Studios that make helmets, glasses and wigs to measure need the shape of a client's head and face without touching it. Holding a scanner by hand takes practice, and the results vary. They need a circular-track camera scanning robot: the client sits in an electric lift chair while the machine carries a scanner head round, up and over the face. Studio staff run it, about twenty scans a day, in a dry room. They have hand tools and a level, nothing more.

The scanner head holds a projector and two cameras, and needs power and data throughout the sweep. Client and operator must each be able to stop the machine.

The maker is a small machine builder with general metalworking, gear cutting, welding and plastics printing. Its suppliers cast, mould, extrude, spin, coat, cut wood and foam, and assemble electronics.

| Need | Target or limit |
|---|---|
| Output | 10 a year |
| Sweep round the head | at least 160° |
| View from below / above level | at least 30° / 20° |
| Head centre above floor | 1,250 to 1,450 mm |
| Lens to head centre | 650 to 850 mm |
| Speed: round / up and over / height | 13°/s, 10°/s, 30 mm/s |
| Scanner head | 2 kg |
| Client | 150 kg |
| Camera position, approached from one side | repeats within 0.5 mm |
| Free width for getting in | at least 1,300 mm |
| Floor area, with chair | 1.8 × 3.2 m |
| Room height | 2.4 m |
| Way in | 800 mm door |
| Mass, with chair | 170 kg |
| Supply | 230 V mains, 350 W for the equipment |
| Closing gaps within reach | ISO 13854 |

## Design

**What the sitter and the room demand**

The lens has to move on a sphere round the head, and the sphere's centre has to follow the sitter's height. That makes three motions: orbit, elevation and lift. I put the lens 766 mm from the centre. The load cases are a 2 kg head held out level, a quick start of the orbit, and a 150 kg client on the chair.

**Getting the camera round a seated person**

1. *Half a ring, open behind the chair.* A full ring would need a gate or a step over it. A C of 191° between its end caps still gives 180° of travel.

2. *The track stands at 650 mm.* A track on the floor would double the 634 mm column, and the same side force would bend it about eight times as far. A track overhead needs a gantry and hangs 33 kg above the client.

3. *Elevation runs on an upright arc.* A tilting head on a tall column would need 766 × (sin 30° + sin 20°) = 645 mm of travel for the view, another 200 mm for height, and a radial slide to hold the distance. The arc keeps the distance by its shape. It has the orbit track's radius (850 mm) and section, so both use the same wheels.

**A curved rail that is also a gear**

4. *Each track is a sandwich 70 wide and 20 thick:* two 6 mm races of 42CrMo4 with 45° bevels, and an 8 mm C45 rack between them. A friction roller would slip on the orbit's races, which two lubricators keep oily. The full circle would have 875 teeth of module 2, a gear 1.75 m across and far beyond our hobbing machine. So the rack is laser-cut in segments and its flanks are finished on the router. The orbit has five segments, 476 teeth in all.

5. *Dowels hold the pitch, not the segment ends.* Races and racks are screwed together and reamed as a set. The price is that a spare piece must be reamed to its own set.

6. *Four grooved wheels carry each carriage.* The inner two stand on eccentric bushes of 0.75 mm throw, which take out the play.

**Force at each axis**

7. *Orbit.* About 33 kg moves at 0.95 m, so inertia is near 30 kg m². Reaching 13°/s in half a second takes 14 N m, and the cable chain adds an estimated 12 N m, still to be tested. The drive is rated at 150 N m. Its ratio is 10 × 875/22 = 398, so the motor turns at 860 rpm. A 40-tooth idler reaches between the races and lets the motor stand further out. The outer wheels stand at 3.8° instead of 3°, because at 3° the idler would hit them.

8. *Lift.* Slide, arc and a 2 kg head with its carriage weigh about 21 kg, or 206 N; the drive is rated at 380 N. A 12 × 4 ball screw turns at 450 rpm for 30 mm/s. It would run back under the load, so the motor has a power-off brake. A 15 mm profile rail guides the slide.

9. *Elevation.* With a 2 kg head, about 5 kg hangs at 0.88 m: 43 N m against 70 N m rated. This axis has a brake too.

10. *Chair.* It is bought complete. Client (1,500 N), seat and half the arms weigh about 1,690 N on a 290 mm arm: 1,690 × 0.29 × cos 5° = 488 N m, against 750 N m rated. An actuator for 500 N m would have under 3% in hand, on estimated weights, and lifting a person takes more. This one has the same 4 A motor with a lower gear: the arm turns at 2.6°/s instead of 4°/s, and the 5 A driver is still enough.

**Keeping the cameras in line and cool**

11. Projector and cameras sit on pins on one 6 mm aluminium bench. Its foot stands on the cradle, so their 11 W flows into metal and the printed shell carries no load.

**A base that goes through a door**

12. The ring is 2.2 m across, so its 10 mm base plate comes in three sectors, dowelled through splice plates. Ten inner posts carry the track; nine outer posts help to carry a cable tray. Fourteen feet level it all. The sheet cover rests on brackets that reach in from outside, so the slot for the tow arm stays open.

**Cables that follow three motions**

13. A chain of 56 links lies on its side in the tray and takes five cables to the carriage. Three of them climb inside the column, and two go on through a 27-link chain to the head. The control cabinet stands on an outrigger. It carries the operator's stop button, 805 mm above the floor, and beside it a run button, which the operator holds down as long as anything is to move. Let go, it sets both brakes and cuts off all commands to the motors. The client's stop button is outside the right armrest. Its cable is tied to the chair's arm and crosses both pivots on their axes, so the chair's lift doesn't pull at it; a loop on the floor would catch feet. The chair's lead crosses the floor to the base under a stuck-down cover, 12 mm high. The cover's end is cut along the chair's base and glued to it, so that no gap opens there to catch a toe.

**Making**

- Base plates, trays, covers, skins, guards, cabinet: laser-cut, bent or rolled where needed.
- Posts, column: sawn slot profile, cores tapped; the column also has a milled bed for the guide rail.
- Carriage plates and lift pieces: mainly milled 6061; the lantern is turned.
- Wheels: turned, hardened, ground. Pinions and idler: turned, hobbed.
- Printed covers and gear guards: laser-sintered PA12, which needs no tooling at ten sets a year.
- Bought: gear motors, ball screw, guide, chains, cameras, chair, floor cover, sensors, electronics.

**Assembly**

1. Fit posts and feet to each base sector; join and level the sectors.
2. Fit the trays, then lower races, racks and upper races.
3. Build the carriage on the bench with column, lift and orbit drive. Hook its outer wheels on, then add the inner wheels and set the eccentrics.
4. Add arc, head carriage and head.
5. Lay the chains and draw the cables in, then close covers and skins. Set the cabinet on its legs and wire it.
6. Place the chair, tie its stop cable to the arm and stick the floor cover down over its lead, with its end glued to the chair's base. Calibrate on a ball at the scan centre.

For service, the screw guard comes off with three screws. The wheels' bearings are sealed for life.

**Check against the brief**

- Output of 10 a year: not shown. No piece that we make needs a mould or a die, but the shop's hours for each machine have to be worked out.
- Sweep: met, 180°.
- View: met, 33° below and 24.5° above.
- Head centre: met, 1,232 to 1,482 mm.
- Lens distance: met, 766 mm.
- Speeds: met by the ratings; to be confirmed on the first machine.
- Scanner head of 2 kg: met. With it the lift bears 206 N of its 380 N, and the elevation 43 N m of its 70 N m.
- Client of 150 kg: met by the rating. The chair's actuator bears 750/488 = 1.54 times the load, on estimated weights.
- Repeatability: to be tested. The orbit's two meshes have 0.6 mm of play, so a scan must always approach from one side.
- Free width: met, about 1,520 mm between the sensor brackets, and about 1,320 mm with the mast parked at one end and the head right down. The controller parks the head level, so that its pressure-sensitive edges won't use up the last 20 mm.
- Floor area: met, about 1.62 × 2.88 m.
- Room height: met. The arc's top reaches 2.0 m at full lift, and the upper chain stays below 2.15 m.
- Door: met. The longest piece, a race, is 1.39 × 0.38 m; the chair needs about 0.71 m.
- Mass: missed. Frame 59, track 30, covers 19, cabinet and chains 11, carriage 13, arc 16, head 4 and chair 40 make an estimated 192 kg. Will the buyer take at least 22 kg more, or must base and track get lighter?
- Supply: met for the 24 V equipment, whose supply gives at most 14.6 A, or 350 W; with its own losses it takes somewhat more from the mains.
- Closing gaps: met at the lift's ends (25 mm, the limit for a finger) and between mast and cabinet (121 mm; an arm needs 120, so the mast's edges must stay out of this gap). Missed in several places, such as at the stop posts, where the carriage's notches close on them, and between the head drive's cover and the carriage cover, which come within about 20 mm in the lowest pose. All these gaps must be opened or guarded.
- Stops: met, one button each.
- Power and data in the sweep: met. At the orbit's far end the base chain needs 1,889 of its 1,960 mm, and the upper chain rides along with the mast.
- Twenty scans a day: open. The life of chains, cables, gears and the chair's actuator must be reckoned at that rate.
- Hand tools and a level: enough for screws and feet. The calibration ball isn't in the model yet and must come with the machine.

Weak spots to cure: there is no bumper or presence sensor, though the orbit can push with up to 220/(0.766 × cos 33°) = 342 N at the lens with the head right down, and the lift with up to 700 + 206 = 906 N on the way down, where its weight adds to the drive's force. Pressure-sensitive edges on carriage, mast, arc, head and head drive must trip the safety relay. The arc can take them only on its back, since the head carriage passes its face at 8 mm; so the machine moves only while the operator holds the run button down. The force left has to be measured. The top cover is not a seat, but invites one, so it must be reworked to bear 1,500 N. Midway between two brackets, 388 mm apart, that load would stress the 3 mm sheet to about 650 N/mm², over three times what it bears. Sheet, arms and lugs have to be worked out together.

Not yet in the model below:

- Hold up release: edges, gaps, top cover, calibration ball.
- Waits for the buyer: mass.

design.py (build123d, millimetres) builds the pieces and their assembly, and ends with product, the parts list, where each made piece names the folder of its shop programs. Its other words: bodies: what moves as one, the first standing still; joins: how the copies of a body hold; joints: a tree, each at 0 in the pose drawn; stops: copies that meet at the end of a range; loops: pins that close a linkage; couples: gears, screws, belts and cables; cables: drawn only; order: each copy with the way it comes from, and how far; show: about six seconds of the product at work; carries: the load of its use; yearly: how many are made in a year; spec: the ratings, loads, sizes and flows of such a product; drives: what moves each axis; tools: tool points with their payload; tolerances: datums, sizes and fits that matter, by piece. Part 1 of 4:

FILE: design.py
"""Circular-track camera scanning robot: orbit, lift and elevation round a sitter on a lift chair."""

import math
from contextlib import contextmanager
from itertools import accumulate

from build123d import *


# ---- Track, the same for orbit and arc. Origin: centre of curvature; z = 0: the face toward the carriage.
RAIL_R, RAIL_W, RAIL_TOP = 850, 70, 650
RACE_T, RACK_T, BEVEL = 6, 8, 3.5
RAIL_T = 2 * RACE_T + RACK_T
RAIL_IN, RAIL_OUT = RAIL_R - RAIL_W / 2, RAIL_R + RAIL_W / 2
SCREW_ROWS = (RAIL_R - 15, RAIL_R + 15)
MODULE, BACKLASH = 2, 0.15  # off every tooth: a mesh bears 0.4 of error in its centres
RING_Z, IDLER_Z, PINION_Z = 875, 40, 22  # rack drive between the races
MIDDLE_TEETH, SIDE_TEETH, END_TEETH, ARC_TEETH, RACK_IN = 98, 119, 70, 168, 822
SIDE_RACK = (MIDDLE_TEETH + SIDE_TEETH) * 180 / RING_Z  # the orbit's rack lies in five segments
END_RACK = SIDE_RACK + (SIDE_TEETH + END_TEETH) * 180 / RING_Z
ORBIT_END, ORBIT_STOP, ORBIT_SENSOR = 95.5, 94, 84  # degrees each side of the ring's middle
ORBIT_PAIRS = (5, 15, 25, 45, 65, 75, 85)
LOWER_JOINT = -2.5  # staggered, so that a wheel crosses one race's joint at a time
ORBIT_DOWELS, ARC_DOWELS = [s * a for s in (-1, 1) for a in (1.2, 3.7, 18, 22, 67.5, 71.5, 96.5)], (-33, 20)
ARC_ENDS, ARC_STOPS, ARC_SENSORS = (-37.8, 29.3), (-36.3, 27.8), (-31, 23)
ARC_PAIRS, ARC_MOUNTS, ARC_RACK = range(-35, 26, 10), (-20, -15, -10), -5
ARC_CLIPS, TOP_CLIPS = (3.3, 11.2, -29.5), [(-20, 13.5), (48, 13.5)]
CAP_SPAN, CAP_REACH, CAP_W, CAP_T = 6.3, 5, 84, 30
CAP_SCREW_R, CAP_SCREWS = 862, (1.3, 2.8)
STOP_D, STOP_CORE, STOP_H, TIE_H, TIE_FOOT = 24, 14, 20, 10, 3
RAIL_EARTH = -70
SENSOR_W, SENSOR_L, SENSOR_R, SENSOR_Z, SENSOR_FOOT, SENSOR_GAP = 8, 38, 770, -35, 15, 1

# ---- Base. Angles count from the middle of the C.
PROFILE = 30
# Stock profiles by their cell: 30 has slot 6 and cores of 5 for M6, 40 has slot 8 and cores of 6.8 for M8
SLOTS = {30: (6.2, 3, 16, 9.75), 40: (8.2, 4.5, 20, 12.25)}  # mouth, lip, chamber, depth
SLOT_NUTS, NUT_RIB = {30: (17, 10.6, 5.2), 40: (22, 13.5, 6.4)}, 1.2  # length, width, thickness
POST_SECTION = (PROFILE, 2, 6)
FACET, POST_OFF = 45, 10
FACET_AT = RAIL_R * math.cos(math.radians(POST_OFF)) - PROFILE  # from the axis to the posts' inner faces
POST_SIDE = RAIL_R * math.sin(math.radians(POST_OFF))
POSTS = [(f, s) for f in range(-90, 91, FACET) for s in (-1, 1) if abs(f + s * POST_OFF) < 90]  # facet and side
SPACER_L, CLIP_Z, CLIP_POSTS = 30, 607, [(0, 1), (45, -1), (45, 1), (90, -1)]
END_POST_R = FACET_AT + SPACER_L + PROFILE / 2
SKIN_SPAN, OUTER_POST_R = 22.5, 1075
OUTER_POSTS = [k * SKIN_SPAN for k in range(-4, 5)]
BASE_Z, BASE_T, BASE_R = 80, 10, 1088  # base ring and feet
BASE_TOP = BASE_Z + BASE_T
BASE_SEAM, BASE_WINDOWS = 29, ((-19, -4), (4, 19), (33, 41), (49, 64), (71, 86))
SPLICE_BOLTS, SPLICE_DOWELS = [[(r, y) for r in radii for y in (-25, 25)] for radii in ((885, 1060), (912, 1033))]
FEET = ((1066, 11), (900, 24), (885, 41), (1066, 52), (1010, 67.5), (885, 86))
TRAY_Z, TRAY_T, TRAY_IN = 497, 6, 886
TRAY_TOP = TRAY_Z + TRAY_T
INNER_POST_L, OUTER_POST_L = RAIL_TOP - RAIL_T - BASE_TOP, TRAY_Z - BASE_TOP
WALL_R, WALL_H, BAND_H, SHEET, HEAVY_SHEET = 894, 57, 64, 2, 3
CHAIN_WALL_R, CHAIN_WALL_END = 958, 2.5  # backs the chain's pushed run as far as its turn allows
COVER_IN, COVER_R, COVER_Z, COVER_T, COVER_SPAN = 950, 1100, 607, 3, 65
BRACKETS = [max(-95.8, min(95.8, (k - 4.5) * COVER_SPAN / 3)) for k in range(10)]
COVER_SCREWS = [(r, y) for r in (981, 1080) for y in (-17, 17)]
BRACKET_T, BRACKET_PROUD, ARM_REACH, ARM_H, LUG_T, LUG_H, LUG_L = 8, 22, 132, 18, 8, 18, 130
BRACKET_H = COVER_Z - TRAY_Z
LUG_BOLTS = [(x, -LUG_H / 2) for x in (-80, -4, 14)]  # the first lies behind the skin, under the cover's middle
SADDLE_BOLT = (13, BRACKET_H - 8)
PANEL_Z, PANEL_H, PANEL_SCREWS = 76, 514, (100, 476)
PANEL_HALF = (FACET_AT - SHEET) * math.tan(math.radians(FACET / 2)) - 1.5
SKIN_R, SKIN_T, SKIN_Z, SKIN_H, SKIN_SCREWS = 1090.4, 1.5, 82, 396, (93, 372)
KNEE_L, KNEE_T, KNEE_HOLE = 45, 5, 32

# ---- Carriages
PLATE_Z, PLATE_T, PLATE_IN, PLATE_OUT = 8, 12, 778, 929
PLATE_TOP = PLATE_Z + PLATE_T
WHEEL_D, WHEEL_W, WHEEL_ROOT, WHEEL_OFF, WHEEL_ANGLE, THROW = 40, 22, 34, 52.5, 3, 0.75
PRELOAD = 0.02  # the eccentric bushes press the wheels so far into the bevels
BEARING_D, BEARING_BORE, BEARING_W = 28, 12, 12  # double-row bearing 3001
CLIP_GROOVE, CLIP_W = 29.4, 1.3  # DIN 472 28 x 1.2
SLIP = 0.02  # off the diameter of a shaft that slides into its bore
PRESS = 0.02  # off the diameter of a bore that grips a bearing or a dowel
WHEEL_SEAT, WASHER_T = BEARING_D - PRESS, 1.6
DOWEL_D, DOWEL_L, DOWEL_OUT, DOWEL_HOLE = 4, 16, 6, 6.5
DOWEL_SEAT, DOWEL_FIT = DOWEL_D - PRESS, DOWEL_D + SLIP  # pressed into one piece, sliding into the other
BUSH_AF, BUSH_H = 17, PLATE_Z + (RAIL_T - BEARING_W) / 2
GEAR_W, IDLER_HUB, IDLER_W, HUB_TOP, KEY_Z, END_THREAD_L = 7, 36, 18, 20, 7.5, 12
ORBIT_SPREAD = 3.8  # the orbit's outer wheels stand wider, round the idler
GEAR_GUARD_Z, GEAR_GUARD_SCREWS = -24, [(985, -43), (985, 43)]
PINION_GUARD_Z, PINION_GUARD_SCREWS = -20.5, [(921.5, -18), (921.5, 18)]
ORBIT_SLOT, HEAD_SLOT = 3.9, 3.2  # where the slots for the stop posts end
OILER_R, OILER_ANGLE, OILER_H = 793, 5.8, 22
DOG_SCREWS, DOG_T = (-6, 6), PLATE_IN - SENSOR_R - SENSOR_W // 2 - SENSOR_GAP
DOG_STEM, DOG_DROP, DOG_BAR, DOG_RECESS = 11, 23, 6, 0.1
HEAD_DOG, ORBIT_DOG = 34, 98  # each way: a dog's bar keeps its sensor on right up to the stop post
# Gear motors: NEMA side, motor length, gearbox diameter and length, pilot, bolt circle, its thread and screws' length, depth in the plate;
# shaft and its length, key DIN 6885, end thread and its washer; the pinion's hub and face width
DRIVE_57 = dict(side=57, motor=56, round=60, box=62, pilot=40, pcd=52, thread=5, screw=20, sunk=0, shaft=14, reach=35, key=(5, 20), end=5, washer=(18, 2), hub=26, face=11)
DRIVE_42 = dict(side=42, motor=48, round=42, box=52, pilot=25, pcd=36, thread=3, screw=12, sunk=7, shaft=10, reach=26, key=(3, 16), end=4, washer=(12, 1), hub=18, face=GEAR_W)
KEYWAYS = {3: (1.8, 1.4), 5: (3, 2.3)}  # depth in shaft and hub
GEARBOX, SHAFT_FLAT, BRAKE_L, ENCODER_L = 10, 0.5, 32, 20

# ---- Mast: x outward, y along the rail, z from the rail's top
AZIMUTH, SCAN_Z, ARC_Y = 120, 632, 78
ORBIT_RANGE, ELEVATION_RANGE = (-30, 150), (-33, 24.5)
COLUMN_X, COLUMN_Y, COLUMN_SIZE, COLUMN_L = 988, 98, 40, 634
COLUMN_SECTION = (COLUMN_SIZE, 3, 8)
COLUMN_TOP = PLATE_TOP + COLUMN_L
COLUMN_BORES = [(k * COLUMN_SIZE, 0) for k in (-1, 0, 1)]
COLUMN_BACK, COLUMN_SIDE = 1.5 * COLUMN_SIZE, COLUMN_SIZE / 2
DUCT_X, DUCT = 20, (18, 32)  # the column's rear hollow carries the head's cables
SIDE_DOWELS, TOP_DOWELS = (-55, 55), [(-55, 15), (55, -15)]  # in the column's solid corners, for the ball screw's two plates
GUSSET_T, GUSSET_BOLTS, GUSSET_SCREWS = 8, (12, 97), (-25, 30)
GUSSET_X = COLUMN_X - COLUMN_BACK - GUSSET_T
WALL = 2.5  # printed covers
HOOD_SCREWS = [(797, -112), (797, 112)]
MOTOR_COVER, MOTOR_COVER_SCREWS, MOTOR_LEAD = (-42, 60, 76, 218), [(50, -28), (50, 28)], (42, 0)
SIDE_COVER, SIDE_COVER_SCREWS = (-37, 35, 92, 225), [(25, -31), (25, 31)]
PAD_T = 22
HOUSING_Y, HOUSING_BOSS, HOUSING_SCREWS = 50, 3, [(x, z) for x in (-53, 26) for z in (292, 572)]
# Lift, from the column's middle
LIFT_AT, LIFT_RANGE, LEAD = (115, -54), (-50, 200), 4
TOP_PLATE_T, BUMPER, BUMPER_AT = 12, 3, (81, -69)
BEARING_PLATE_Z, BEARING_PLATE_T = 166, 20
SHOULDER_Z = BEARING_PLATE_Z + BEARING_PLATE_T
FINGER_GAP = 25  # ISO 13854: stays open above and below the slide at the ends of its travel
SLIDE_Z, SLIDE_TOP = SHOULDER_Z + FINGER_GAP - LIFT_RANGE[0], COLUMN_TOP - FINGER_GAP - LIFT_RANGE[1]
GUIDE_L, GUIDE_W, GUIDE_H, GUIDE_PITCH, GUIDE_BED = 420, 15, 16, 40, 1  # miniature profile rail 15, in a bed milled into the column
GUIDE_PLAY = 0.3  # the rail is pushed against one flank of its bed, and the other stands clear
GUIDE_Z = (SHOULDER_Z + COLUMN_TOP) / 2
BLOCK_Z, BLOCK_HOLES = (SLIDE_Z + 30, SLIDE_TOP - 30), [(y, z) for y in (-12.5, 12.5) for z in (-12.5, 12.5)]
SLIDE_X, SLIDE_T = COLUMN_BACK - GUIDE_BED + GUIDE_H, 12
BRACKET_Y, BRACKET_Z, BRACKET_PLATE_T = 22, 283, 20
ROOT_Y, ROOT_SEAT, ROOT_SCREWS, ROOT_DOWELS = 30, 5.5, range(296, 417, 30), (311, 401)  # where the arc bracket meets the slide
NUT_Z, NUT_BLOCK_H, NUT_SCREWS = 310, 30, [(-14, 22), (14, 22)]
NUT_PCD, LANTERN_D, LANTERN_L, LANTERN_PCD, RETAINER_T = 32, 54, 60, 40, 4
TOP_SEAT, THRUST_SEAT, NUT_SEAT, MOTOR_PILOT = 22 - PRESS, 26, 24, 22
SPIGOT_D, SPIGOT_L, BEARING_FLANGE, GUIDE_SEAT = THRUST_SEAT - 2 * SLIP, 4, 20, 5.5
LANTERN_SEAT, KEY_HOLES, BLOCK_SEAT = -34, (-26, -41), 6.8
LIFT_SENSORS = (SLIDE_Z + LIFT_RANGE[0] + 7, SLIDE_TOP + LIFT_RANGE[1] - 7)
SPLITTER_Z, SPLITTER_HOLES = 570, [(-36, 0), (36, 0)]
NEMA17_HOLES = [(x, y) for x in (-15.5, 15.5) for y in (-15.5, 15.5)]
THREAD_L = COLUMN_TOP - 1 - SHOULDER_Z
LIFT_GUARD_X, LIFT_GUARD_Y, CHANNEL_X = 51, -80, 68  # the heads of the nut block's screws pass between channel and slide
LIFT_GUARD_SCREWS, CHANNEL_BOLTS = [(57.5, z) for z in (265, 430, 595)], [(COLUMN_SIZE, z) for z in (300, 540)]
CHAIN_PLATE_SCREWS, GUARD_SCREWS = [(70, -22), (100, -22)], [(-50, -12), (-20, -12)]

# ---- Head: x back from the lens, z up
LENS_R, HEAD_W, HEAD_D, HEAD_FOOT = 766, 74, 92, -160
SHELL_FOOT = HEAD_FOOT + 0.5  # the shell stays clear of the cradle
STRIP_W, STRIP_Z, STRIP_RING = 45, (-143, 78), 62
DEPTH_CAMERA_Z, PROJECTOR_Z, MODULE_W, MODULE_SCREWS = 42, -109, 29, (45, 65)
LAMPS, LAMP_R, LAMP_BOARD, LAMP_BOARD_X, LAMP_SCREWS = 12, 24, (58, 28), 6.5, [(0, -18), (0, 18)]
MODULES = {"Depth camera": DEPTH_CAMERA_Z, "Colour camera": 0, "Projector": PROJECTOR_Z}
MODULE_PIN_D, MODULE_PIN_L, MODULE_PIN_OUT, MODULE_PINS = 3, 8, 3, [(55, -9), (55, 9)]  # a round and a diamond pin for each module
DIAMOND = (2.2, 1.2)  # half diagonals of the diamond pin's head
BENCH_T, BENCH_Z, STRIP_SCREWS, STRIP_LUG = 6, (-138, 72), [(22, -60), (22, 65)], 4  # optical bench
BENCH_Y = -(MODULE_W + BENCH_T) / 2
FOOT_PLAN, FOOT_SEAT, FOOT_SCREWS = (24, 77, -24, 10), 9, [(x, BENCH_Y) for x in (31, 50, 69)]
HEAD_SCREWS, TRIPOD_X, TRIPOD_D, DOWEL_X = [(BENCH_Y, -70), (BENCH_Y, 64)], 45, 6.35, 70
CRADLE_T, CRADLE_SCREWS, HEAD_LEAD = 8, (22, 42), (10, 77)
BOARD_T, LAMP_PLUG = 1.6, 18.5

# ---- Energy chains
PITCH, CHAIN_W, CHAIN_H, CHAIN_BAR, CHAIN_SCREWS = 35, 72, 33, 3, (-16, 16)
CHAIN_BENDS = {"base": (-45, 3), "upper": (0, 37)}  # a link folds one way; only the base chain's give a little the other, to follow the ring
CHAIN_LANES = {"base": ((-20, 8), (-10, 4), (0, 6), (10, 8), (20, 8)), "upper": ((-12, 8), (12, 6))}  # place and diameter of each cable
BASE_LINKS, CHAIN_IN, CHAIN_OUT, TOW_ANGLE, TURN_ANGLE = 56, 920, 1078, -8, 198
CHAIN_Z, DROP_SLOT = TRAY_TOP + CHAIN_W / 2 + 0.2, (-125, -40)
TOW_T, TOW_SCREWS, ANCHOR_SCREWS = 4, (0, 20), (-36, -52)
LOOP_Y, LOOP_START = 22, (1168, 725)
LOOP_HEADINGS = (90, 92, 93, 93, 94, 94, 95, 115, 140, 148, 152, 154, 156, 162, 172, 190, 218, 248, 276, 284, 286, 287, 288, 288, 290, 291, 291)
CHAIN_PLATE_Y = LOOP_Y + CHAIN_W / 2 + 4 - COLUMN_Y
HEAD_BRACKET_T, HEAD_BRACKET_SCREWS = 6, [(880, 66), (920, 66)]

# ---- Cabinet: z from the back wall toward the door, y up. Its inside
CABINET_W, CABINET_H, CABINET_D, DOOR_D, CABINET_T = 420, 370, 260, 24, 1.5
CABINET_X, CABINET_Y = 178, 1465  # the passing mast leaves room for a hand, ISO 13854
LEG_X, LEG_Z, LEG_L, LOCK_AT = 120, 112, 388, (43, 38)
TONGUE_X, TONGUE_W, TONGUE_PLAY = -90, 200, 2
LOCK_GRIP, DOOR_SWING, BAR_W, BAR_L = 30.2, 180, 45, CABINET_H - 12
BAR_X, BAR_SCREWS = LOCK_AT[0] + 22 + BAR_W / 2, [(0, s * (BAR_L / 2 - 7)) for s in (-1, 1)]
SHELF_T, SHELF_SCREWS = 6, [(x, z) for x in (-182, 182) for z in (32, 205)]
OUTRIGGER_BOLTS = [(-5, 920), (-5, 1010)]
OUTRIGGER_FEET = [(-60, 1630), (180, 1630)]
MOUNT_Z, MOUNT_T, MOUNT_SCREWS = 12, 5, [(x, y) for x in (-180, 180) for y in (-155, 155)]
SUPPLY_AT, SUPPLY_HOLES = (-50, 72), [(x, y) for x in (-75, 75) for y in (-25, 25)]
DRIVERS_AT, DRIVER_HOLES = [(x, -75) for x in (70, 112, 154)], [(0, -54), (0, 54)]
BOARD_AT, BOARD_SIZE, BOARD_HOLES = (120, 72), (100, 130), [(x, y) for x in (-45, 45) for y in (-60, 60)]
BOARD_Z, DRIVER_H, DRIVER_FOOT, HINGE_D, HINGE_Y = 5, 86, 4, 10, 120
BOARD_PLUGS = {"supply": (-38, 48), "lift": (-28, -52), "elevation": (-6, -52), "orbit": (16, -52), "near": (40, -36), "far": (40, -20), "mast": (40, 4),
               "lift brake": (-40, -30), "elevation brake": (-40, -8), "camera": (40, 32), "relay": (-40, 12), "chair": (-40, 31), "run": (-12, 52)}
DIN_AT, DIN_L, DIN_HOLES = (-70, -60), 230, [(-109, 0), (109, 0)]
DIN_MODULES = {"Terminal blocks": (-79, 46, 60, 48), "Safety relay": (-32, 45, 99, 114), "Chair driver": (3, 22.5, 90, 70), "Converter": (33, 35, 90, 58),
               "Camera computer": (77.5, 52, 96, 110)}
ENTRY_Z, ENTRY_HALF, ENTRY_HOLES = 70, 50, range(-40, 41, 10)
INLET_AT, RESET_AT, NETWORK_AT = (20, 80), (120, 150), (-120, 150)
STOP_BUTTON_AT = (-100, 146)  # the operator's, 805 above the floor in the wall that faces the entry
RUN_BUTTON_AT = (-40, 146)  # held down as long as anything is to move
EARTH_AT, WALL_EARTH, DOOR_EARTH = (-176, -12), (-20, 170), (-165, -20)  # the studs' heads lie flush

# ---- Chair, bought complete
CHAIR_W, CHAIR_ARM_T, SEAT_Z, SEAT_UNDER = 580, 64, 562, 485
CHAIR_PIVOT, CHAIR_ARM_L, CHAIR_ARM_ANGLE, CHAIR_SWING, CHAIR_LINK_DROP = (150, 240), 290, 22, (5, 42), 34
CHAIR_PIN_D, CHAIR_FORK, WELT = 10, 46, 18
CHAIR_CLIP_AT = (-170, 37.9)  # the stop cable's tie: along the arm from its pivot, and out to its side
CHAIR_LEAD_END, FLOOR_COVER = (-230, -110), (-600, 5)  # the cover's ends along the lead, before the near one is cut to the chair's base
STATION_AT, STATION_W, STATION_BASE, STATION_H = (40, 695), 68, 27, 53  # the sitter's stop button, outside the right armrest
STATION_SCREWS, SEAT_LEAD = [(-20, -27), (20, 27)], (-225, -60)

CLEARANCE = {3: 3.4, 4: 4.5, 5: 5.5, 6: 6.6, 8: 9}
COARSE = {3: 0.5, 4: 0.7, 5: 0.8, 6: 1, TRIPOD_D: 1.27, 8: 1.25, 12: 1.75}
CLOSE_M6 = 6.2  # where two screws place a piece
EDGE_BREAK, LASER_BREAK = 0.25, 0.35  # chamfers on milled and on laser-cut edges
PILOT = 2.8  # for thread-forming screws 3.5
LOW = (Align.CENTER, Align.CENTER, Align.MIN)
X, Y, Z = Vector(1, 0, 0), Vector(0, 1, 0), Vector(0, 0, 1)


# ======================================================================== sketches and features
def polar(r, angle, about=(0, 0)):
    return (about[0] + r * math.cos(math.radians(angle)), about[1] + r * math.sin(math.radians(angle)))


def turned(point, angle):
    return polar(point[1], angle + 90, polar(point[0], angle))


def shifted(points, by):
    return [(x + by[0], y + by[1]) for x, y in points]


def heading(a, b):
    return math.degrees(math.atan2(b[1] - a[1], b[0] - a[0]))


def between(points, a0, a1):
    return [p for p in points if a0 < heading((0, 0), p) < a1]


def bolt_circle(d, first=45, about=(0, 0)):
    return [polar(d / 2, first + 90 * k, about) for k in range(4)]


def facing(origin, way):
    return Plane(origin=origin, z_dir=way)


def outline(*corners):
    """A polygon of (x, y) or (x, y, corner radius)."""
    with BuildSketch() as sketch:
        Polygon(*[c[:2] for c in corners], align=None)
        for x, y, radius in (c for c in corners if len(c) == 3):
            fillet(sketch.vertices().sort_by_distance((x, y, 0))[0], radius)
    return sketch.sketch


def oblong(x0, x1, y0, y1, radius=0):
    return outline(*[(*c, radius) if radius else c for c in ((x0, y0), (x1, y0), (x1, y1), (x0, y1))])


def sector(r0, r1, a0, a1):
    with BuildSketch() as sketch:
        with BuildLine():
            for r in (r0, r1):
                ThreePointArc(polar(r, a0), polar(r, (a0 + a1) / 2), polar(r, a1))
            for a in (a0, a1):
                Line(polar(r0, a), polar(r1, a))
        make_face()
    return sketch.sketch


def folded(t, *points):
    """The section of a sheet that lies left of a line; the inside radius of its bends is t."""
    ways = [heading(a, b) for a, b in zip(points, points[1:])]
    near, far = [], []
    for point, a, b in zip(points, ways[:1] + ways, ways + ways[-1:]):
        bend = (b - a + 180) % 360 - 180
        other = polar(t / math.cos(math.radians(bend / 2)), a + bend / 2 + 90, point)
        near.append((*point, 2 * t if bend > 0 else t) if bend else point)
        far.append((*other, t if bend > 0 else 2 * t) if bend else other)
    return outline(*near, *far[::-1])


def slab(sketch, z0, z1, plane=Plane.XY, mode=Mode.ADD):
    """Extrudes a sketch from z0 to z1 along the plane's normal."""
    extrude(plane.offset(z0) * sketch, amount=z1 - z0, dir=plane.z_dir, mode=mode)


def block(x0, x1, y0, y1, z0, z1, mode=Mode.ADD):
    slab(oblong(x0, x1, y0, y1), z0, z1, mode=mode)


def rods(points, d, z0, z1, plane=Plane.XY, mode=Mode.ADD):
    with Locations(*[plane.location * Pos(x, y, (z0 + z1) / 2) for x, y in points]):
        Cylinder(d / 2, abs(z1 - z0), mode=mode)


def holes(points, d, z0, z1, plane=Plane.XY):
    rods(points, d, z0, z1, plane, Mode.SUBTRACT)


def countersunk(points, thread, z0, z1, plane=Plane.XY):
    """Holes for ISO 10642 screws, with the heads at z1."""
    with Locations(*[plane.location * Pos(x, y, z1) * Rot(180 * (z1 < z0), 0, 0) for x, y in points]):
        CounterSinkHole(CLEARANCE[thread] / 2, 1.12 * thread, abs(z1 - z0), 90)


def break_edges(plate):
    """Chamfers the cut edges of a flat blank on both faces."""
    chamfer(plate.edges().filter_by(Axis.Z, reverse=True), LASER_BREAK)


def seat_bore(at, d, mouth, floor):
    """A fitted bore along z, with a lead-in at its mouth."""
    with Locations(Pos(*at, mouth) * Rot(180 * (mouth < floor), 0, 0)):
        CounterSinkHole(d / 2, d / 2 + 0.5, abs(mouth - floor), 90)


def lathe(*profile, mode=Mode.ADD):
    """Revolves (radius, z) points about z."""
    revolve(Plane.XZ * outline(*profile), Axis.Z, mode=mode)


def flank(count, angle, side):
    """Root, start, middle and tip of one involute flank, 20 degrees pressure angle."""
    r = count * MODULE / 2
    base, root, tip = r * math.cos(math.radians(20)), r - 1.25 * MODULE, r + MODULE

    def roll(radius):
        a = math.acos(min(base / radius, 1))
        return math.tan(a) - a

    half = (math.pi * MODULE / 2 - BACKLASH) / (2 * r) + roll(r)
    return [polar(q, angle + side * math.degrees(half - roll(q))) for q in (root, max(base, root + 0.1), r + 0.2, tip)]


def gear(count):
    with BuildSketch() as sketch:
        with BuildLine():
            for k in range(count):
                up, down = flank(count, k * 360 / count, -1), flank(count, k * 360 / count, 1)
                ThreePointArc(*up[1:])
                Line(up[3], down[3])
                ThreePointArc(*down[:0:-1])
                Polyline(down[1], down[0], *flank(count, (k + 1) * 360 / count, -1)[:2])
        make_face()
    return sketch.sketch


def slotted(size, cells, thread):
    """Aluminium slot profile, cells x size long."""
    half, centres = size / 2, [(k - (cells - 1) / 2) * size for k in range(cells)]
    mouth, lip, chamber, depth = SLOTS[size]
    knee, web = half - depth + (chamber - mouth) / 2, half - chamber / 2 - 2
    groove = [(half + 1, mouth / 2), (half - lip, mouth / 2), (half - lip, chamber / 2), (knee, chamber / 2), (half - depth, mouth / 2)]
    hollow = [(web, half - 2.5), (web, knee - 1), (web + 4, knee - 5)]
    with BuildSketch() as sketch:
        RectangleRounded(cells * size, size, 2)
        with Locations(*[Pos(x, 0) * Rot(0, 0, a) for x in centres for a in (90, 270)], Pos(centres[-1], 0), Pos(centres[0], 0) * Rot(0, 0, 180)):
            Polygon(*groove, *[(x, -y) for x, y in groove[::-1]], align=None, mode=Mode.SUBTRACT)
        side = hollow + [(x, -y) for x, y in hollow[::-1]]
        with Locations(*[(x + half, 0) for x in centres[:-1]]):
            Polygon(*side, *[(-x, -y) for x, y in side], align=None, mode=Mode.SUBTRACT)
        with Locations(*[(x, 0) for x in centres]):
            Circle(round(thread - COARSE[thread], 1) / 2, mode=Mode.SUBTRACT)
    return sketch.sketch


O = [(0, 0)]
IDLER_AT = ((RING_Z + IDLER_Z) * MODULE / 2, 0)
ORBIT_MOTOR_AT = polar((IDLER_Z + PINION_Z) * MODULE / 2, 0, IDLER_AT)
HEAD_MOTOR_AT = ((RING_Z + PINION_Z) * MODULE / 2, 0)
POST_BORES = [turned((FACET_AT + PROFILE + k * PROFILE / 2, s * POST_SIDE), f) for f, s in POSTS for k in (-1, 1)]
POST_BORES += [(k * PROFILE / 2, s * END_POST_R) for s in (-1, 1) for k in (-1, 1)]
OUTER_BORES = [turned((OUTER_POST_R, k * PROFILE / 2), a) for a in OUTER_POSTS for k in (-1, 1)]
KNEE_BORES = [turned((FACET_AT + 2 * PROFILE + KNEE_HOLE, s * POST_SIDE), f) for f, s in POSTS]
FOOT_HOLES = [polar(r, s * a) for s in (-1, 1) for r, a in FEET]
SEAM_BOLTS, SEAM_DOWELS = [[turned(p, s * BASE_SEAM) for s in (-1, 1) for p in points] for points in (SPLICE_BOLTS, SPLICE_DOWELS)]
ORBIT_TIES = [polar(r, s * a) for s in (-1, 1) for a in ORBIT_PAIRS for r in SCREW_ROWS]
ARC_BOLTS = [polar(SCREW_ROWS[1], a) for a in ARC_MOUNTS]
ARC_TIES = [p for a in ARC_PAIRS for r in SCREW_ROWS if (p := polar(r, a)) not in ARC_BOLTS]
OILERS = [polar(OILER_R, s * OILER_ANGLE) for s in (-1, 1)]
LEG_BORES = [(s * LEG_X, LEG_Z + k * PROFILE / 2) for s in (-1, 1) for k in (-1, 1)]
LEG_FEET = [(CABINET_X - z, CABINET_Y - x) for x, z in LEG_BORES]


# ======================================================================== where the chains' pins lie
def base_chain(orbit, turn):
    """From the tow arm along the slot, round the turn, and back along the outer band."""
    bend, turn = (CHAIN_OUT - CHAIN_IN) / 2, TURN_ANGLE + turn

    def along(s):
        if s < 0:
            return polar(CHAIN_IN, turn + math.degrees(s / CHAIN_IN))
        if s > math.pi * bend:
            return polar(CHAIN_OUT, turn - math.degrees((s - math.pi * bend) / CHAIN_OUT))
        return polar(bend, turn + 180 - math.degrees(s / bend), polar(CHAIN_IN + bend, turn))

    s = math.radians(AZIMUTH + TOW_ANGLE + orbit - turn) * CHAIN_IN
    pins = [along(s)]
    for _ in range(BASE_LINKS):
        for _ in range(6):
            s += PITCH - math.dist(along(s), pins[-1])
        pins.append(along(s))
    return pins


def head_chain(headings):
    pins = [LOOP_START]
    for angle in headings:
        pins.append(polar(PITCH, angle, pins[-1]))
    return pins


def bends(pins):
    return [(heading(b, c) - heading(a, b) + 180) % 360 - 180 for a, b, c in zip(pins, pins[1:], pins[2:])]


def beside_link(a, b, offsets):
    return shifted([turned((PITCH / 2, y), heading(a, b)) for y in offsets], a)


BASE_PINS, HEAD_PINS = base_chain(0, 0), head_chain(LOOP_HEADINGS)


# ======================================================================== base
def base_sector(a0, a1, end):
    """A third of the base ring, which stands on its own feet; the end sector runs on under the last posts"""
    with BuildPart() as plate:
        with BuildSketch() as plan:
            add(sector(FACET_AT - 20, BASE_R, a0, a1))
            if end:
                add(oblong(-PROFILE, 0, FACET_AT, BASE_R))
            RegularPolygon(FACET_AT, 360 // FACET, major_radius=False, rotation=FACET / 2, mode=Mode.SUBTRACT)
            for window in BASE_WINDOWS:
                add(sector(925, 1045, *window), mode=Mode.SUBTRACT)
            fillet([v for w in plan.face().inner_wires() for v in w.vertices()], 15)
        extrude(amount=BASE_T)
        break_edges(plate)
        for points, d in ((POST_BORES + OUTER_BORES, CLOSE_M6), (FOOT_HOLES, 12), (SEAM_BOLTS, CLEARANCE[8]), (SEAM_DOWELS, DOWEL_FIT)):
            holes(between(points, a0, a1 + 2 * end), d, 0, BASE_T)
        if end:
            holes([(-x, y) for x, y in OUTRIGGER_BOLTS], CLEARANCE[8], 0, BASE_T)
    return plate.part


def make_base_sector():
    return base_sector(-BASE_SEAM, BASE_SEAM, False)


def make_end_sector():
    return base_sector(BASE_SEAM + 0.05, 2 * FACET, True)


def make_splice_plate():
    """Lies under a seam of the base ring; its dowels place both sectors"""
    with BuildPart() as plate:
        slab(oblong(866, 1080, -42, 42, 8), 0, BASE_T)
        holes(SPLICE_BOLTS, 8, 0, BASE_T)
        holes(SPLICE_DOWELS, DOWEL_SEAT, 0, BASE_T)
    return plate.part


def make_outrigger():
    """Reaches out from under the far end of the base ring and carries the cabinet's legs"""
    with BuildPart() as plate:
        slab(outline((-30, 895, 8), (30, 895, 8), (30, 1000, 30), (99, 1150, 30), (99, 1570, 20), (205, 1605, 15), (205, 1655, 15), (-85, 1655, 15),
                     (-85, 1605, 15), (-30, 1570, 20)), 0, BASE_T)
        holes(OUTRIGGER_BOLTS, 8, 0, BASE_T)
        holes(OUTRIGGER_FEET, 12, 0, BASE_T)
        holes(LEG_FEET, CLEARANCE[6], 0, BASE_T)
        holes([(k * PROFILE / 2, OUTER_POST_R) for k in (-1, 1)], 13, 0, BASE_T)  # clear of the last post's screw heads
    return plate.part


def profile_length(size, cells, thread, length):
    with BuildPart() as post:
        slab(slotted(size, cells, thread), 0, length)
        for z0 in (0, length - 2.5 * thread):
            holes([((k - (cells - 1) / 2) * size, 0) for k in range(cells)], thread, z0, z0 + 2.5 * thread)
    return post.part


def make_inner_post():
    return profile_length(*POST_SECTION, INNER_POST_L)


def make_outer_post():
    return profile_length(*POST_SECTION, OUTER_POST_L)


def make_cabinet_leg():
    return profile_length(*POST_SECTION, LEG_L)


def tray_floor(k):
    a0, a1 = (k - 0.5) * COVER_SPAN, (k + 0.5) * COVER_SPAN
    with BuildPart() as floor:
        slab(sector(TRAY_IN, COVER_R, a0, a1), 0, TRAY_T)
        break_edges(floor)
        countersunk(between(OUTER_BORES + KNEE_BORES, a0, a1), 6, 0, TRAY_T)
        if k == 0:  # chain anchor, and the cables' way down
            holes([turned(p, 180) for p in beside_link(*BASE_PINS[-2:], ANCHOR_SCREWS)], 4, 0, TRAY_T)
            slab(oblong(CHAIN_OUT - 11, CHAIN_OUT + 11, *DROP_SLOT, 10), 0, TRAY_T, mode=Mode.SUBTRACT)
    return floor.part


def make_far_tray_floor():
    return tray_floor(-1)


def make_middle_tray_floor():
    return tray_floor(0)


def make_near_tray_floor():
    return tray_floor(1)


def rolled_strip(r, height, span=COVER_SPAN):
    with BuildPart() as strip:
        slab(sector(r, r + SHEET, 0.03 - span / 2, span / 2 - 0.03), 0, height)
    return strip.part


def make_far_chain_wall():
    return rolled_strip(CHAIN_WALL_R, WALL_H)


def make_middle_chain_wall():
    return rolled_strip(CHAIN_WALL_R, WALL_H, COVER_SPAN / 2 + CHAIN_WALL_END)


def make_tray_wall():
    return rolled_strip(WALL_R, WALL_H)


def make_tray_band():
    return rolled_strip(COVER_R - SHEET, BAND_H)


def make_tray_lug():
    with BuildPart() as lug:
        slab(outline((-LUG_L, -LUG_H, 3), (BRACKET_PROUD, -LUG_H, 3), (BRACKET_PROUD, 0, 3), (-LUG_L, 0)), 0, LUG_T)
        holes(LUG_BOLTS, CLEARANCE[5], 0, LUG_T)
    return lug.part


def make_cover_bracket():
    """Reaches round the tray's band and carries the cover from outside, so that the slot stays open."""
    under, toe = BRACKET_H - ARM_H, LUG_BOLTS[0][0] - 10
    with BuildPart() as bracket:
        slab(outline((toe, -LUG_H, 3), (BRACKET_PROUD, -LUG_H, 3), (BRACKET_PROUD, BRACKET_H), (-ARM_REACH, BRACKET_H), (-ARM_REACH, under, 2),
                     (2, under, 4), (2, -0.5, 2), (toe, -0.5)), -BRACKET_T / 2, BRACKET_T / 2)
        holes([*LUG_BOLTS, SADDLE_BOLT], 5, -BRACKET_T, BRACKET_T)
    return bracket.part


def make_cover_saddle():
    bosses = shifted(COVER_SCREWS, (-COVER_R, 0))
    with BuildPart() as saddle:
        slab(outline((-ARM_REACH, -27, 4), (0, -27), (BRACKET_PROUD + 1, -9, 4), (BRACKET_PROUD + 1, 9, 4), (0, 27), (-ARM_REACH, 27, 4)), -3, 0)
        block(-ARM_REACH, -6, -8, 8, -ARM_H - 4, 0)
        block(-6, BRACKET_PROUD - 2, -8, 8, -14, 0)
        rods(bosses, 9, -13, 0)
        block(-ARM_REACH, BRACKET_PROUD + 1, -BRACKET_T / 2 - 0.1, BRACKET_T / 2, -ARM_H, 0, Mode.SUBTRACT)
        holes(bosses, 2.4, -13, 0)
        holes([(SADDLE_BOLT[0], SADDLE_BOLT[1] - BRACKET_H)], CLEARANCE[5], -9, 9, Plane.XZ)
    return saddle.part


def top_cover(k):
    a0, a1 = (k - 0.5) * COVER_SPAN, (k + 0.5) * COVER_SPAN
    with BuildPart() as cover:
        slab(sector(COVER_IN, COVER_R, a0 + 0.06, a1 - 0.06), 0, COVER_T)
        fillet(cover.edges().filter_by(Axis.Z), 2)
        break_edges(cover)
        countersunk(between([turned(p, a) for a in BRACKETS for p in COVER_SCREWS], a0, a1), 3, 0, COVER_T)
    return cover.part


def make_far_top_cover():
    return top_cover(-1)


def make_middle_top_cover():
    return top_cover(0)


def make_near_top_cover():
    return top_cover(1)


def panel(x1, columns):
    with BuildPart() as sheet:
        slab(oblong(-PANEL_HALF, x1, 0, PANEL_H, 8), -SHEET / 2, SHEET / 2)
        holes([(x, y) for x in columns for y in PANEL_SCREWS], CLEARANCE[5], -SHEET, SHEET)
    return sheet.part


def make_inner_panel():
    return panel(PANEL_HALF, (-POST_SIDE, POST_SIDE))


def make_end_panel():
    return panel(PROFILE + SHEET, (-POST_SIDE, -PROFILE / 2))


def make_end_plate():
    """Closes an end of the base"""
    top, step, rim = PANEL_Z + PANEL_H - SKIN_Z, TRAY_Z - 3 - SKIN_Z, SKIN_R + SKIN_T
    with BuildPart() as plate:
        slab(outline((FACET_AT + 1, 0, 3), (rim, 0, 3), (rim, step, 3), (TRAY_IN - 4, step, 3), (TRAY_IN - 4, top, 3), (FACET_AT + 1, top, 3)), -SHEET / 2, SHEET / 2)
        holes([(x, y) for x in (END_POST_R, OUTER_POST_R) for y in SKIN_SCREWS], CLEARANCE[5], -SHEET, SHEET)
    return plate.part


def make_outer_skin():
    inset = SKIN_SPAN / 2 - math.degrees(PROFILE / 2 / SKIN_R)
    with BuildPart() as skin:
        slab(sector(SKIN_R, SKIN_R + SKIN_T, 0.06 - SKIN_SPAN / 2, SKIN_SPAN / 2 - 0.06), 0, SKIN_H)
        for angle in (-inset, inset):
            holes([(0, z) for z in SKIN_SCREWS], 6, SKIN_R - 2, SKIN_R + 4, Plane.YZ.rotated((0, 0, angle)))
    return skin.part


# ======================================================================== track
def on_rail(*angles):
    return [polar(RAIL_R, a) for a in angles]


def cap_screws(mouth, side):
    return [polar(CAP_SCREW_R, mouth + side * a) for a in CAP_SCREWS]


def race(a0, a1, upper, ties, bolts, dowels, stops, caps, sensors, clips=()):
    """A race plate: the upper one takes the screws' heads, the lower one their threads. The rack's dowels place both."""
    face, back, land = (RACE_T, 0, EDGE_BREAK) if upper else (0, RACE_T, RACE_T - EDGE_BREAK)
    edge, ties = RACE_T - BEVEL if upper else BEVEL, between(ties, a0, a1)
    with BuildPart() as plate:
        section = outline((RAIL_IN, land), (RAIL_IN + EDGE_BREAK, back), (RAIL_OUT - EDGE_BREAK, back), (RAIL_OUT, land),
                          (RAIL_OUT, edge), (RAIL_OUT - BEVEL, face), (RAIL_IN + BEVEL, face), (RAIL_IN, edge))
        revolve(Plane.XZ.rotated((0, 0, a0)) * section, Axis.Z, a1 - a0)
        holes(caps, 3, 0, RACE_T)
        holes(between(on_rail(*dowels), a0, a1), DOWEL_FIT, 0, 3.5 if upper else RACE_T)
        holes(on_rail(*stops), CLEARANCE[6] if upper else 6, 0, RACE_T)
        if upper:
            countersunk(ties + between(bolts, a0, a1), 6, 0, RACE_T)
        else:
            holes(ties, 6, 0, RACE_T)
            holes(between(bolts, a0, a1), CLEARANCE[6], 0, RACE_T)
            holes([polar(r, a) for a in sensors for r in SCREW_ROWS], 3, 0, RACE_T)
            for angle in clips:
                holes(on_rail(angle), 5, 0, RACE_T)
            if a0 < RAIL_EARTH < a1:
                holes(on_rail(RAIL_EARTH), 4, 0, RACE_T)
    return plate.part


def orbit_race(side, upper):
    ends = sorted((0 if upper else LOWER_JOINT, side * (ORBIT_END + CAP_REACH)))
    return race(*ends, upper, ORBIT_TIES, POST_BORES, ORBIT_DOWELS, [side * ORBIT_STOP], cap_screws(side * ORBIT_END, side), [side * ORBIT_SENSOR])


def arc_race(upper):
    caps = cap_screws(ARC_ENDS[0], -1) + cap_screws(ARC_ENDS[1], 1)
    return race(ARC_ENDS[0] - CAP_REACH, ARC_ENDS[1] + CAP_REACH, upper, ARC_TIES, ARC_BOLTS, ARC_DOWELS, ARC_STOPS, caps, ARC_SENSORS, ARC_CLIPS)


def make_far_upper_race():
    return orbit_race(-1, True)


def make_far_lower_race():
    return orbit_race(-1, False)


def make_near_upper_race():
    return orbit_race(1, True)


def make_near_lower_race():
    return orbit_race(1, False)


def make_arc_upper_race():
    return arc_race(True)


def make_arc_lower_race():
    return arc_race(False)


def rack(count, middle, screws, dowels):
    """The core between the races, with the teeth set back from their edge; it lies about the angle `middle` of its track"""
    half, root = count * 180 / RING_Z, (RING_Z / 2 - 1.25) * MODULE
    teeth = [p for k in range(count) for side in (-1, 1) for p in flank(RING_Z, (k + 0.5) * 360 / RING_Z - half, side)[::-3 * side]]
    end = half - 0.01  # the dowels keep the pitch across a joint, not the ends
    with BuildPart() as core:
        with BuildSketch():
            with BuildLine():
                Polyline(polar(RACK_IN, -end), polar(root, -end), *teeth, polar(root, end), polar(RACK_IN, end))
                ThreePointArc(polar(RACK_IN, end), polar(RACK_IN, 0), polar(RACK_IN, -end))
            make_face()
        extrude(amount=RACK_T)
        for points, d in ((screws, CLEARANCE[6]), (on_rail(*dowels), DOWEL_SEAT)):
            holes(between([turned(p, -middle) for p in points], -half, half), d, 0, RACK_T)
    return core.part


def orbit_rack(count, middle):
    return rack(count, middle, ORBIT_TIES + POST_BORES + on_rail(ORBIT_STOP), ORBIT_DOWELS)


def make_orbit_rack():
    return orbit_rack(MIDDLE_TEETH, 0)


def make_side_rack():
    return orbit_rack(SIDE_TEETH, SIDE_RACK)


def make_end_rack():
    return orbit_rack(END_TEETH, END_RACK)


def make_arc_rack():
    return rack(ARC_TEETH, ARC_RACK, ARC_TIES + ARC_BOLTS + on_rail(*ARC_STOPS), ARC_DOWELS)


def cap_half(side):
    """Half of a rail's end cap; z = 0 is the seam, in the middle of the rail."""
    with BuildPart() as cap:
        slab(sector(RAIL_R - CAP_W / 2, RAIL_R + CAP_W / 2, 0, side * CAP_SPAN), 0.15, CAP_T / 2)
        fillet([e for e in cap.edges().filter_by(Axis.Z) if abs(e.center().Y) > 1], 16)
        fillet([e for e in cap.edges().group_by(Axis.Z)[-1] if abs(e.center().Y) > 1], 7)
        slab(sector(RAIL_IN - 0.3, RAIL_OUT + 0.3, -side, side * (CAP_REACH + 0.05)), 0, RAIL_T / 2, mode=Mode.SUBTRACT)
        countersunk(cap_screws(0, side), 3, 0, CAP_T / 2)
    return cap.part


def make_left_cap_half():
    return cap_half(1)


def make_right_cap_half():
    return cap_half(-1)


def make_sensor_bracket():
    """Hangs under the rail and reaches below the wheels to the sensor; origin under the rail's middle."""
    tip = SENSOR_R - RAIL_R
    with BuildPart() as bracket:
        slab(folded(HEAVY_SHEET, (6, 0), (-SENSOR_FOOT, 0), (-SENSOR_FOOT, -23)), tip - 5, 24, Plane.YZ)
        slab(outline((24, 0), (-24, 0), (-24, -7), (tip - 5, -10, 2), (tip - 5, -20, 2), (-28, -23), (24, -23)), -6, SENSOR_FOOT, Plane.XZ, Mode.INTERSECT)
        holes([(r - RAIL_R, 0) for r in SCREW_ROWS], CLEARANCE[3], -HEAVY_SHEET, 0)
        holes([(tip, SENSOR_Z + RAIL_T)], CLEARANCE[3], 0, SENSOR_FOOT, Plane.XZ)
    return bracket.part


def make_sensor_dog():
    """The head's dog; its bar runs in front of the inner wheels' grooves."""
    with BuildPart() as dog:
        slab(oblong(-DOG_STEM, DOG_STEM, -DOG_DROP, PLATE_T / 2, 2), 0, DOG_T)
        slab(oblong(-HEAD_DOG, HEAD_DOG, -DOG_DROP, DOG_BAR - DOG_DROP, 1), 0, DOG_T)
        countersunk([(x, 0) for x in DOG_SCREWS], 3, 0, DOG_T)
    return dog.part


def make_orbit_dog():
    """The same for the orbit, rolled to keep its gap; z = 0 is its lower edge"""
    r = PLATE_IN - DOG_T
    with BuildPart() as dog:
        for half, height in ((DOG_STEM, DOG_DROP + PLATE_T / 2), (ORBIT_DOG, DOG_BAR)):
            slab(sector(r, PLATE_IN, -math.degrees(half / r), math.degrees(half / r)), 0, height)
        countersunk([(y, DOG_DROP) for y in DOG_SCREWS], 3, PLATE_IN, r + DOG_RECESS, Plane.YZ)
    return dog.part


# ======================================================================== wheels and gears
def bearing_seat(width):
    """Bore for a bearing 3001, from its mouth up: lead-in, circlip groove, seat, shoulder."""
    r, half = WHEEL_SEAT / 2, BEARING_W / 2
    return [(r + 0.5, -width / 2), (r, 0.5 - width / 2), (r, -half - CLIP_W), (CLIP_GROOVE / 2, -half - CLIP_W), (CLIP_GROOVE / 2, -half),
            (r, -half), (r, half), (r - 2, half), (r - 2, width / 2)]


def wheel_rim():
    """A 90 degree groove that takes both bevels of the rail."""
    r, root = WHEEL_D / 2, WHEEL_ROOT / 2
    flat = RAIL_T / 2 - BEVEL - (WHEEL_OFF - RAIL_W / 2 - root) - PRELOAD
    upper = [(r, WHEEL_W / 2), (r, flat + r - root), (root, flat)]
    return upper + [(x, -z) for x, z in upper[::-1]]


def make_wheel():
    with BuildPart() as wheel:
        lathe(*bearing_seat(WHEEL_W), *wheel_rim())
    return wheel.part


def bush(throw):
    r = (BEARING_BORE - SLIP) / 2
    with BuildPart() as sleeve:
        with BuildSketch(Plane.XY.offset(6)):
            RegularPolygon(BUSH_AF / 2, 6, major_radius=False)
        extrude(amount=BUSH_H - 6)
        lathe((0, 0.2 - BEARING_W), (r - 0.3, 0.2 - BEARING_W), (r, 0.5 - BEARING_W), (r, 0), (r + 2, 0), (r + 2, 6), (0, 6))
        holes([(0, throw)], 8.1, -BEARING_W, BUSH_H)
    return sleeve.part


def make_plain_bush():
    return bush(0)


def make_eccentric_bush():
    return bush(THROW)


def make_idler_gear():
    with BuildPart() as idler:
        slab(gear(IDLER_Z), -GEAR_W / 2, GEAR_W / 2)
        Cylinder(IDLER_HUB / 2, IDLER_W)
        lathe((0, -IDLER_W / 2), *bearing_seat(IDLER_W), (0, IDLER_W / 2), mode=Mode.SUBTRACT)
    return idler.part


def pinion(drive):
    """Keyed, and drawn against the shaft's shoulder by a screw in its end."""
    half, key = drive["face"] / 2, drive["key"][0]
    with BuildPart() as wheel:
        slab(gear(PINION_Z), -half, half)
        rods(O, drive["hub"], 0, HUB_TOP)
        holes(O, drive["shaft"], -half, HUB_TOP)
        chamfer(wheel.edges().group_by(Axis.Z)[-1], 0.5)
        block(0, drive["shaft"] / 2 + KEYWAYS[key][1], -key / 2, key / 2, -half, HUB_TOP, Mode.SUBTRACT)
    return wheel.part


def make_orbit_pinion():
    return pinion(DRIVE_57)


def make_head_pinion():
    return pinion(DRIVE_42)

# ======================================================================== carriages
def carriage_features(slot, spread, motor_at, drive):
    """What both carriage plates have: slots for the stop posts, axle threads, a gearbox seat and the dog's threads."""
    for side in (-1, 1):
        slab(sector(RAIL_R - STOP_D / 2 - 2, RAIL_R + STOP_D / 2 + 2, side * slot, side * 12), 0, PLATE_T, mode=Mode.SUBTRACT)
        holes([polar(RAIL_R, side * slot)], STOP_D + 4, 0, PLATE_T)
        holes([polar(RAIL_R + WHEEL_OFF, side * spread), turned((RAIL_R - WHEEL_OFF, THROW), side * WHEEL_ANGLE)], 8, 0, PLATE_T)
    if drive["sunk"]:
        holes([motor_at], drive["round"] + 1, PLATE_T - drive["sunk"], PLATE_T)
    seat_bore(motor_at, drive["pilot"], PLATE_T - drive["sunk"], 0)
    holes(bolt_circle(drive["pcd"], 45, motor_at), CLEARANCE[drive["thread"]], 0, PLATE_T)
    holes([(y, PLATE_T / 2) for y in DOG_SCREWS], 3, PLATE_IN, PLATE_IN + 10, Plane.YZ)


TOW_BOLTS = [turned(p, -AZIMUTH) for p in beside_link(*BASE_PINS[:2], TOW_SCREWS)]


def make_carriage_plate():
    back, side = COLUMN_X + COLUMN_BACK, COLUMN_Y + COLUMN_SIDE
    with BuildPart() as plate:
        slab(outline((PLATE_IN, -140, 22), (PLATE_OUT, -140, 10), (PLATE_OUT, -52, 10), (back, -52, 10), (back, side, 2), (PLATE_OUT, side, 10),
                     (PLATE_OUT, 140, 10), (PLATE_IN, 140, 22)), 0, PLATE_T)
        carriage_features(ORBIT_SLOT, ORBIT_SPREAD, ORBIT_MOTOR_AT, DRIVE_57)
        holes([IDLER_AT], 8, 0, PLATE_T)
        holes(OILERS + GEAR_GUARD_SCREWS, 4, 0, PLATE_T)
        holes(shifted(COLUMN_BORES, (COLUMN_X, COLUMN_Y)), CLEARANCE[8], 0, PLATE_T)
        holes([(GUSSET_X + GUSSET_T / 2, y) for y in GUSSET_SCREWS] + TOW_BOLTS + HOOD_SCREWS + shifted(MOTOR_COVER_SCREWS, ORBIT_MOTOR_AT), CLEARANCE[4], 0, PLATE_T)
        holes(shifted([MOTOR_LEAD], ORBIT_MOTOR_AT), 16, 0, PLATE_T)
        with BuildSketch():
            with Locations((COLUMN_X + DUCT_X, COLUMN_Y)):
                RectangleRounded(*DUCT, 7)
        extrude(amount=PLATE_T, mode=Mode.SUBTRACT)
    return plate.part


def make_head_plate():
    with BuildPart() as plate:
        slab(outline((PLATE_IN, HEAD_FOOT), (817, HEAD_FOOT), (836, -75), (PLATE_OUT, -75, 10), (PLATE_OUT, 78, 6), (PLATE_IN, 78, 20)), 0, PLATE_T)
        carriage_features(HEAD_SLOT, WHEEL_ANGLE, HEAD_MOTOR_AT, DRIVE_42)
        holes(shifted(SIDE_COVER_SCREWS, HEAD_MOTOR_AT), CLEARANCE[4], 0, PLATE_T)
        holes(HEAD_BRACKET_SCREWS, 4, 0, PLATE_T)
        holes(PINION_GUARD_SCREWS, 3, 0, PLATE_T)
        holes([(LENS_R + x, PLATE_T / 2) for x in CRADLE_SCREWS], 5, -HEAD_FOOT - 12, -HEAD_FOOT, Plane.XZ)
    return plate.part


def make_gear_guard():
    """A cup under idler and pinion, open toward the rail, with a hook below for the mast's cables"""
    with BuildPart() as guard:
        slab(oblong(924, 1006, -48, 48, 5), GEAR_GUARD_Z, PLATE_Z)
        block(RAIL_OUT + 3, 930, -38, 38, GEAR_GUARD_Z, GEAR_GUARD_Z + WALL)
        block(920, 1006 - WALL, WALL - 48, 48 - WALL, GEAR_GUARD_Z + WALL, PLATE_Z, Mode.SUBTRACT)
        hook = [(889, 0), (889, -11), (922.5, -11), (922.5, -7), (920, -7), (920, -8.5), (891.5, -8.5), (891.5, 0)]
        slab(outline(*shifted(hook, (0, GEAR_GUARD_Z))), -20, 20, Plane.XZ)
        rods(GEAR_GUARD_SCREWS, 9, GEAR_GUARD_Z, PLATE_Z)
        holes(GEAR_GUARD_SCREWS, CLEARANCE[4], GEAR_GUARD_Z, PLATE_Z)
    return guard.part


def make_pinion_guard():
    """A cup round the head's pinion, between the outer wheels"""
    with BuildPart() as guard:
        slab(outline((RAIL_OUT + 2, -26.5), (926, -26.5, 3), (926, 26.5, 3), (RAIL_OUT + 2, 26.5)), PINION_GUARD_Z, PLATE_Z)
        block(RAIL_OUT, 926 - WALL, -24.8, 24.8, PINION_GUARD_Z + WALL, PLATE_Z, Mode.SUBTRACT)
        rods(PINION_GUARD_SCREWS, 8, PINION_GUARD_Z, PLATE_Z)
        holes(PINION_GUARD_SCREWS, CLEARANCE[3], PINION_GUARD_Z, PLATE_Z)
    return guard.part


def hood(wall):
    with BuildPart() as body:
        slab(outline((772 + wall, wall - 152, 30 - wall), (935 - wall, wall - 152, 16 - wall), (935 - wall, 152 - wall, 16 - wall), (772 + wall, 152 - wall, 30 - wall)),
             PLATE_Z + 0.5, 37 - wall)
        chamfer(body.edges().group_by(Axis.Z)[-1], 11 - 0.6 * wall)
    return body.part


def make_carriage_cover():
    with BuildPart() as cover:
        add(hood(0))
        add(hood(WALL), mode=Mode.SUBTRACT)
        rods(HOOD_SCREWS, 10, PLATE_TOP, 36)
        holes(HOOD_SCREWS, PILOT, PLATE_TOP, 33)
        block(GUSSET_X - 6, 940, -63, COLUMN_Y + COLUMN_SIDE + 5, 0, 40, Mode.SUBTRACT)
        slab(sector(RAIL_R - 15, RAIL_R + 15, -12, 12), 0, 28, mode=Mode.SUBTRACT)  # notches for the stop posts
    return cover.part


def make_orbit_motor_cover():
    x0, x1, width, height = MOTOR_COVER
    with BuildPart() as cover:
        slab(oblong(x0, x1, -width / 2, width / 2, 7), 0, height)
        fillet(cover.edges().group_by(Axis.Z)[-1], 5)
        slab(oblong(x0 + WALL, x1 - WALL, WALL - width / 2, width / 2 - WALL, 7 - WALL), 0, height - 3, mode=Mode.SUBTRACT)
        rods(MOTOR_COVER_SCREWS, 17, 0, 14)
        holes(MOTOR_COVER_SCREWS, PILOT, 0, 14)
        for z in (*range(50, 90, 10), *range(168, 208, 10)):  # vents in both sides
            block(-8, 30, -width, width, z, z + 5, Mode.SUBTRACT)
    return cover.part


def make_side_cover():
    """Covers the elevation drive beside the head."""
    x0, x1, width, height = SIDE_COVER

    def section(wall):
        a, b, h, c = x0 + wall, x1 - wall, width / 2 - wall, 12 - 0.6 * wall
        return outline((a + c, -h), (b - c, -h), (b, c - h), (b, h - c), (b - c, h), (a + c, h), (a, h - c), (a, c - h))

    with BuildPart() as cover:
        slab(section(0), 0, height)
        chamfer(cover.edges().group_by(Axis.Z)[-1], 2)
        slab(section(WALL), 0, height - 3, mode=Mode.SUBTRACT)
        for x, y in SIDE_COVER_SCREWS:
            block(x - 4.5, x1 - 2, y - 4.5, y + 4.5, 0, 14)
        holes(SIDE_COVER_SCREWS, PILOT, 0, 14)
        block(10, x1, 22, width, 18, 62, Mode.SUBTRACT)  # cables from the chain
        for z in range(120, 170, 10):  # vents
            block(x1 - 5, x1, -20, 20, z, z + 4, Mode.SUBTRACT)
    return cover.part


def make_tow_arm():
    """From the carriage down through the slot to the chain's moving end"""
    top, face = RAIL_TOP + PLATE_Z - CHAIN_Z, -CHAIN_H / 2 - TOW_T
    with BuildPart() as arm:
        slab(folded(TOW_T, (26, top), (face, top), (face, -28)), -10, 10, Plane.YZ)
        holes([(0, y) for y in TOW_SCREWS], 4, top - TOW_T, top)
        holes([(0, z) for z in CHAIN_SCREWS], 4, 0, -face, Plane.XZ)
    return arm.part


def make_chain_anchor():
    """Holds the chain's fixed end on the tray"""
    floor, face = TRAY_TOP - CHAIN_Z, -CHAIN_H / 2
    with BuildPart() as anchor:
        slab(folded(TOW_T, (-60, floor), (face, floor), (face, 28)), -10, 10, Plane.YZ)
        holes([(0, y) for y in ANCHOR_SCREWS], CLEARANCE[4], floor, floor + TOW_T)
        holes([(0, z) for z in CHAIN_SCREWS], 4, -face, TOW_T - face, Plane.XZ)
    return anchor.part


# ======================================================================== column and lift
def guide_bed():
    """Seen from behind the column; it runs out at the top."""
    return oblong(-GUIDE_W / 2, GUIDE_W / 2 + GUIDE_PLAY, GUIDE_Z - GUIDE_L / 2 - 8 - PLATE_TOP, COLUMN_L + 8, 6)


def make_column():
    with BuildPart() as column:
        add(profile_length(*COLUMN_SECTION, COLUMN_L))
        slab(guide_bed(), COLUMN_BACK - GUIDE_BED, COLUMN_BACK, Plane.YZ, Mode.SUBTRACT)
        holes([(x, BEARING_PLATE_Z + BEARING_PLATE_T / 2 - PLATE_TOP) for x in SIDE_DOWELS], DOWEL_FIT, COLUMN_SIDE - DOWEL_HOLE, COLUMN_SIDE, Plane.XZ)
        holes(TOP_DOWELS, DOWEL_FIT, COLUMN_L - DOWEL_HOLE, COLUMN_L)
    return column.part


def make_gusset():
    with BuildPart() as gusset:
        slab(outline((-48, 0), (110, 0), (110, 112, 5), (58, 112, 8), (-48, 12, 3)), 0, GUSSET_T)
        slab(outline((12, 24, 10), (72, 24, 10), (72, 80, 10)), 0, GUSSET_T, mode=Mode.SUBTRACT)
        holes([(COLUMN_Y, z) for z in GUSSET_BOLTS], CLEARANCE[6], 0, GUSSET_T)
        holes([(y, GUSSET_T / 2) for y in GUSSET_SCREWS], 4, -11, 0, Plane.XZ)
    return gusset.part
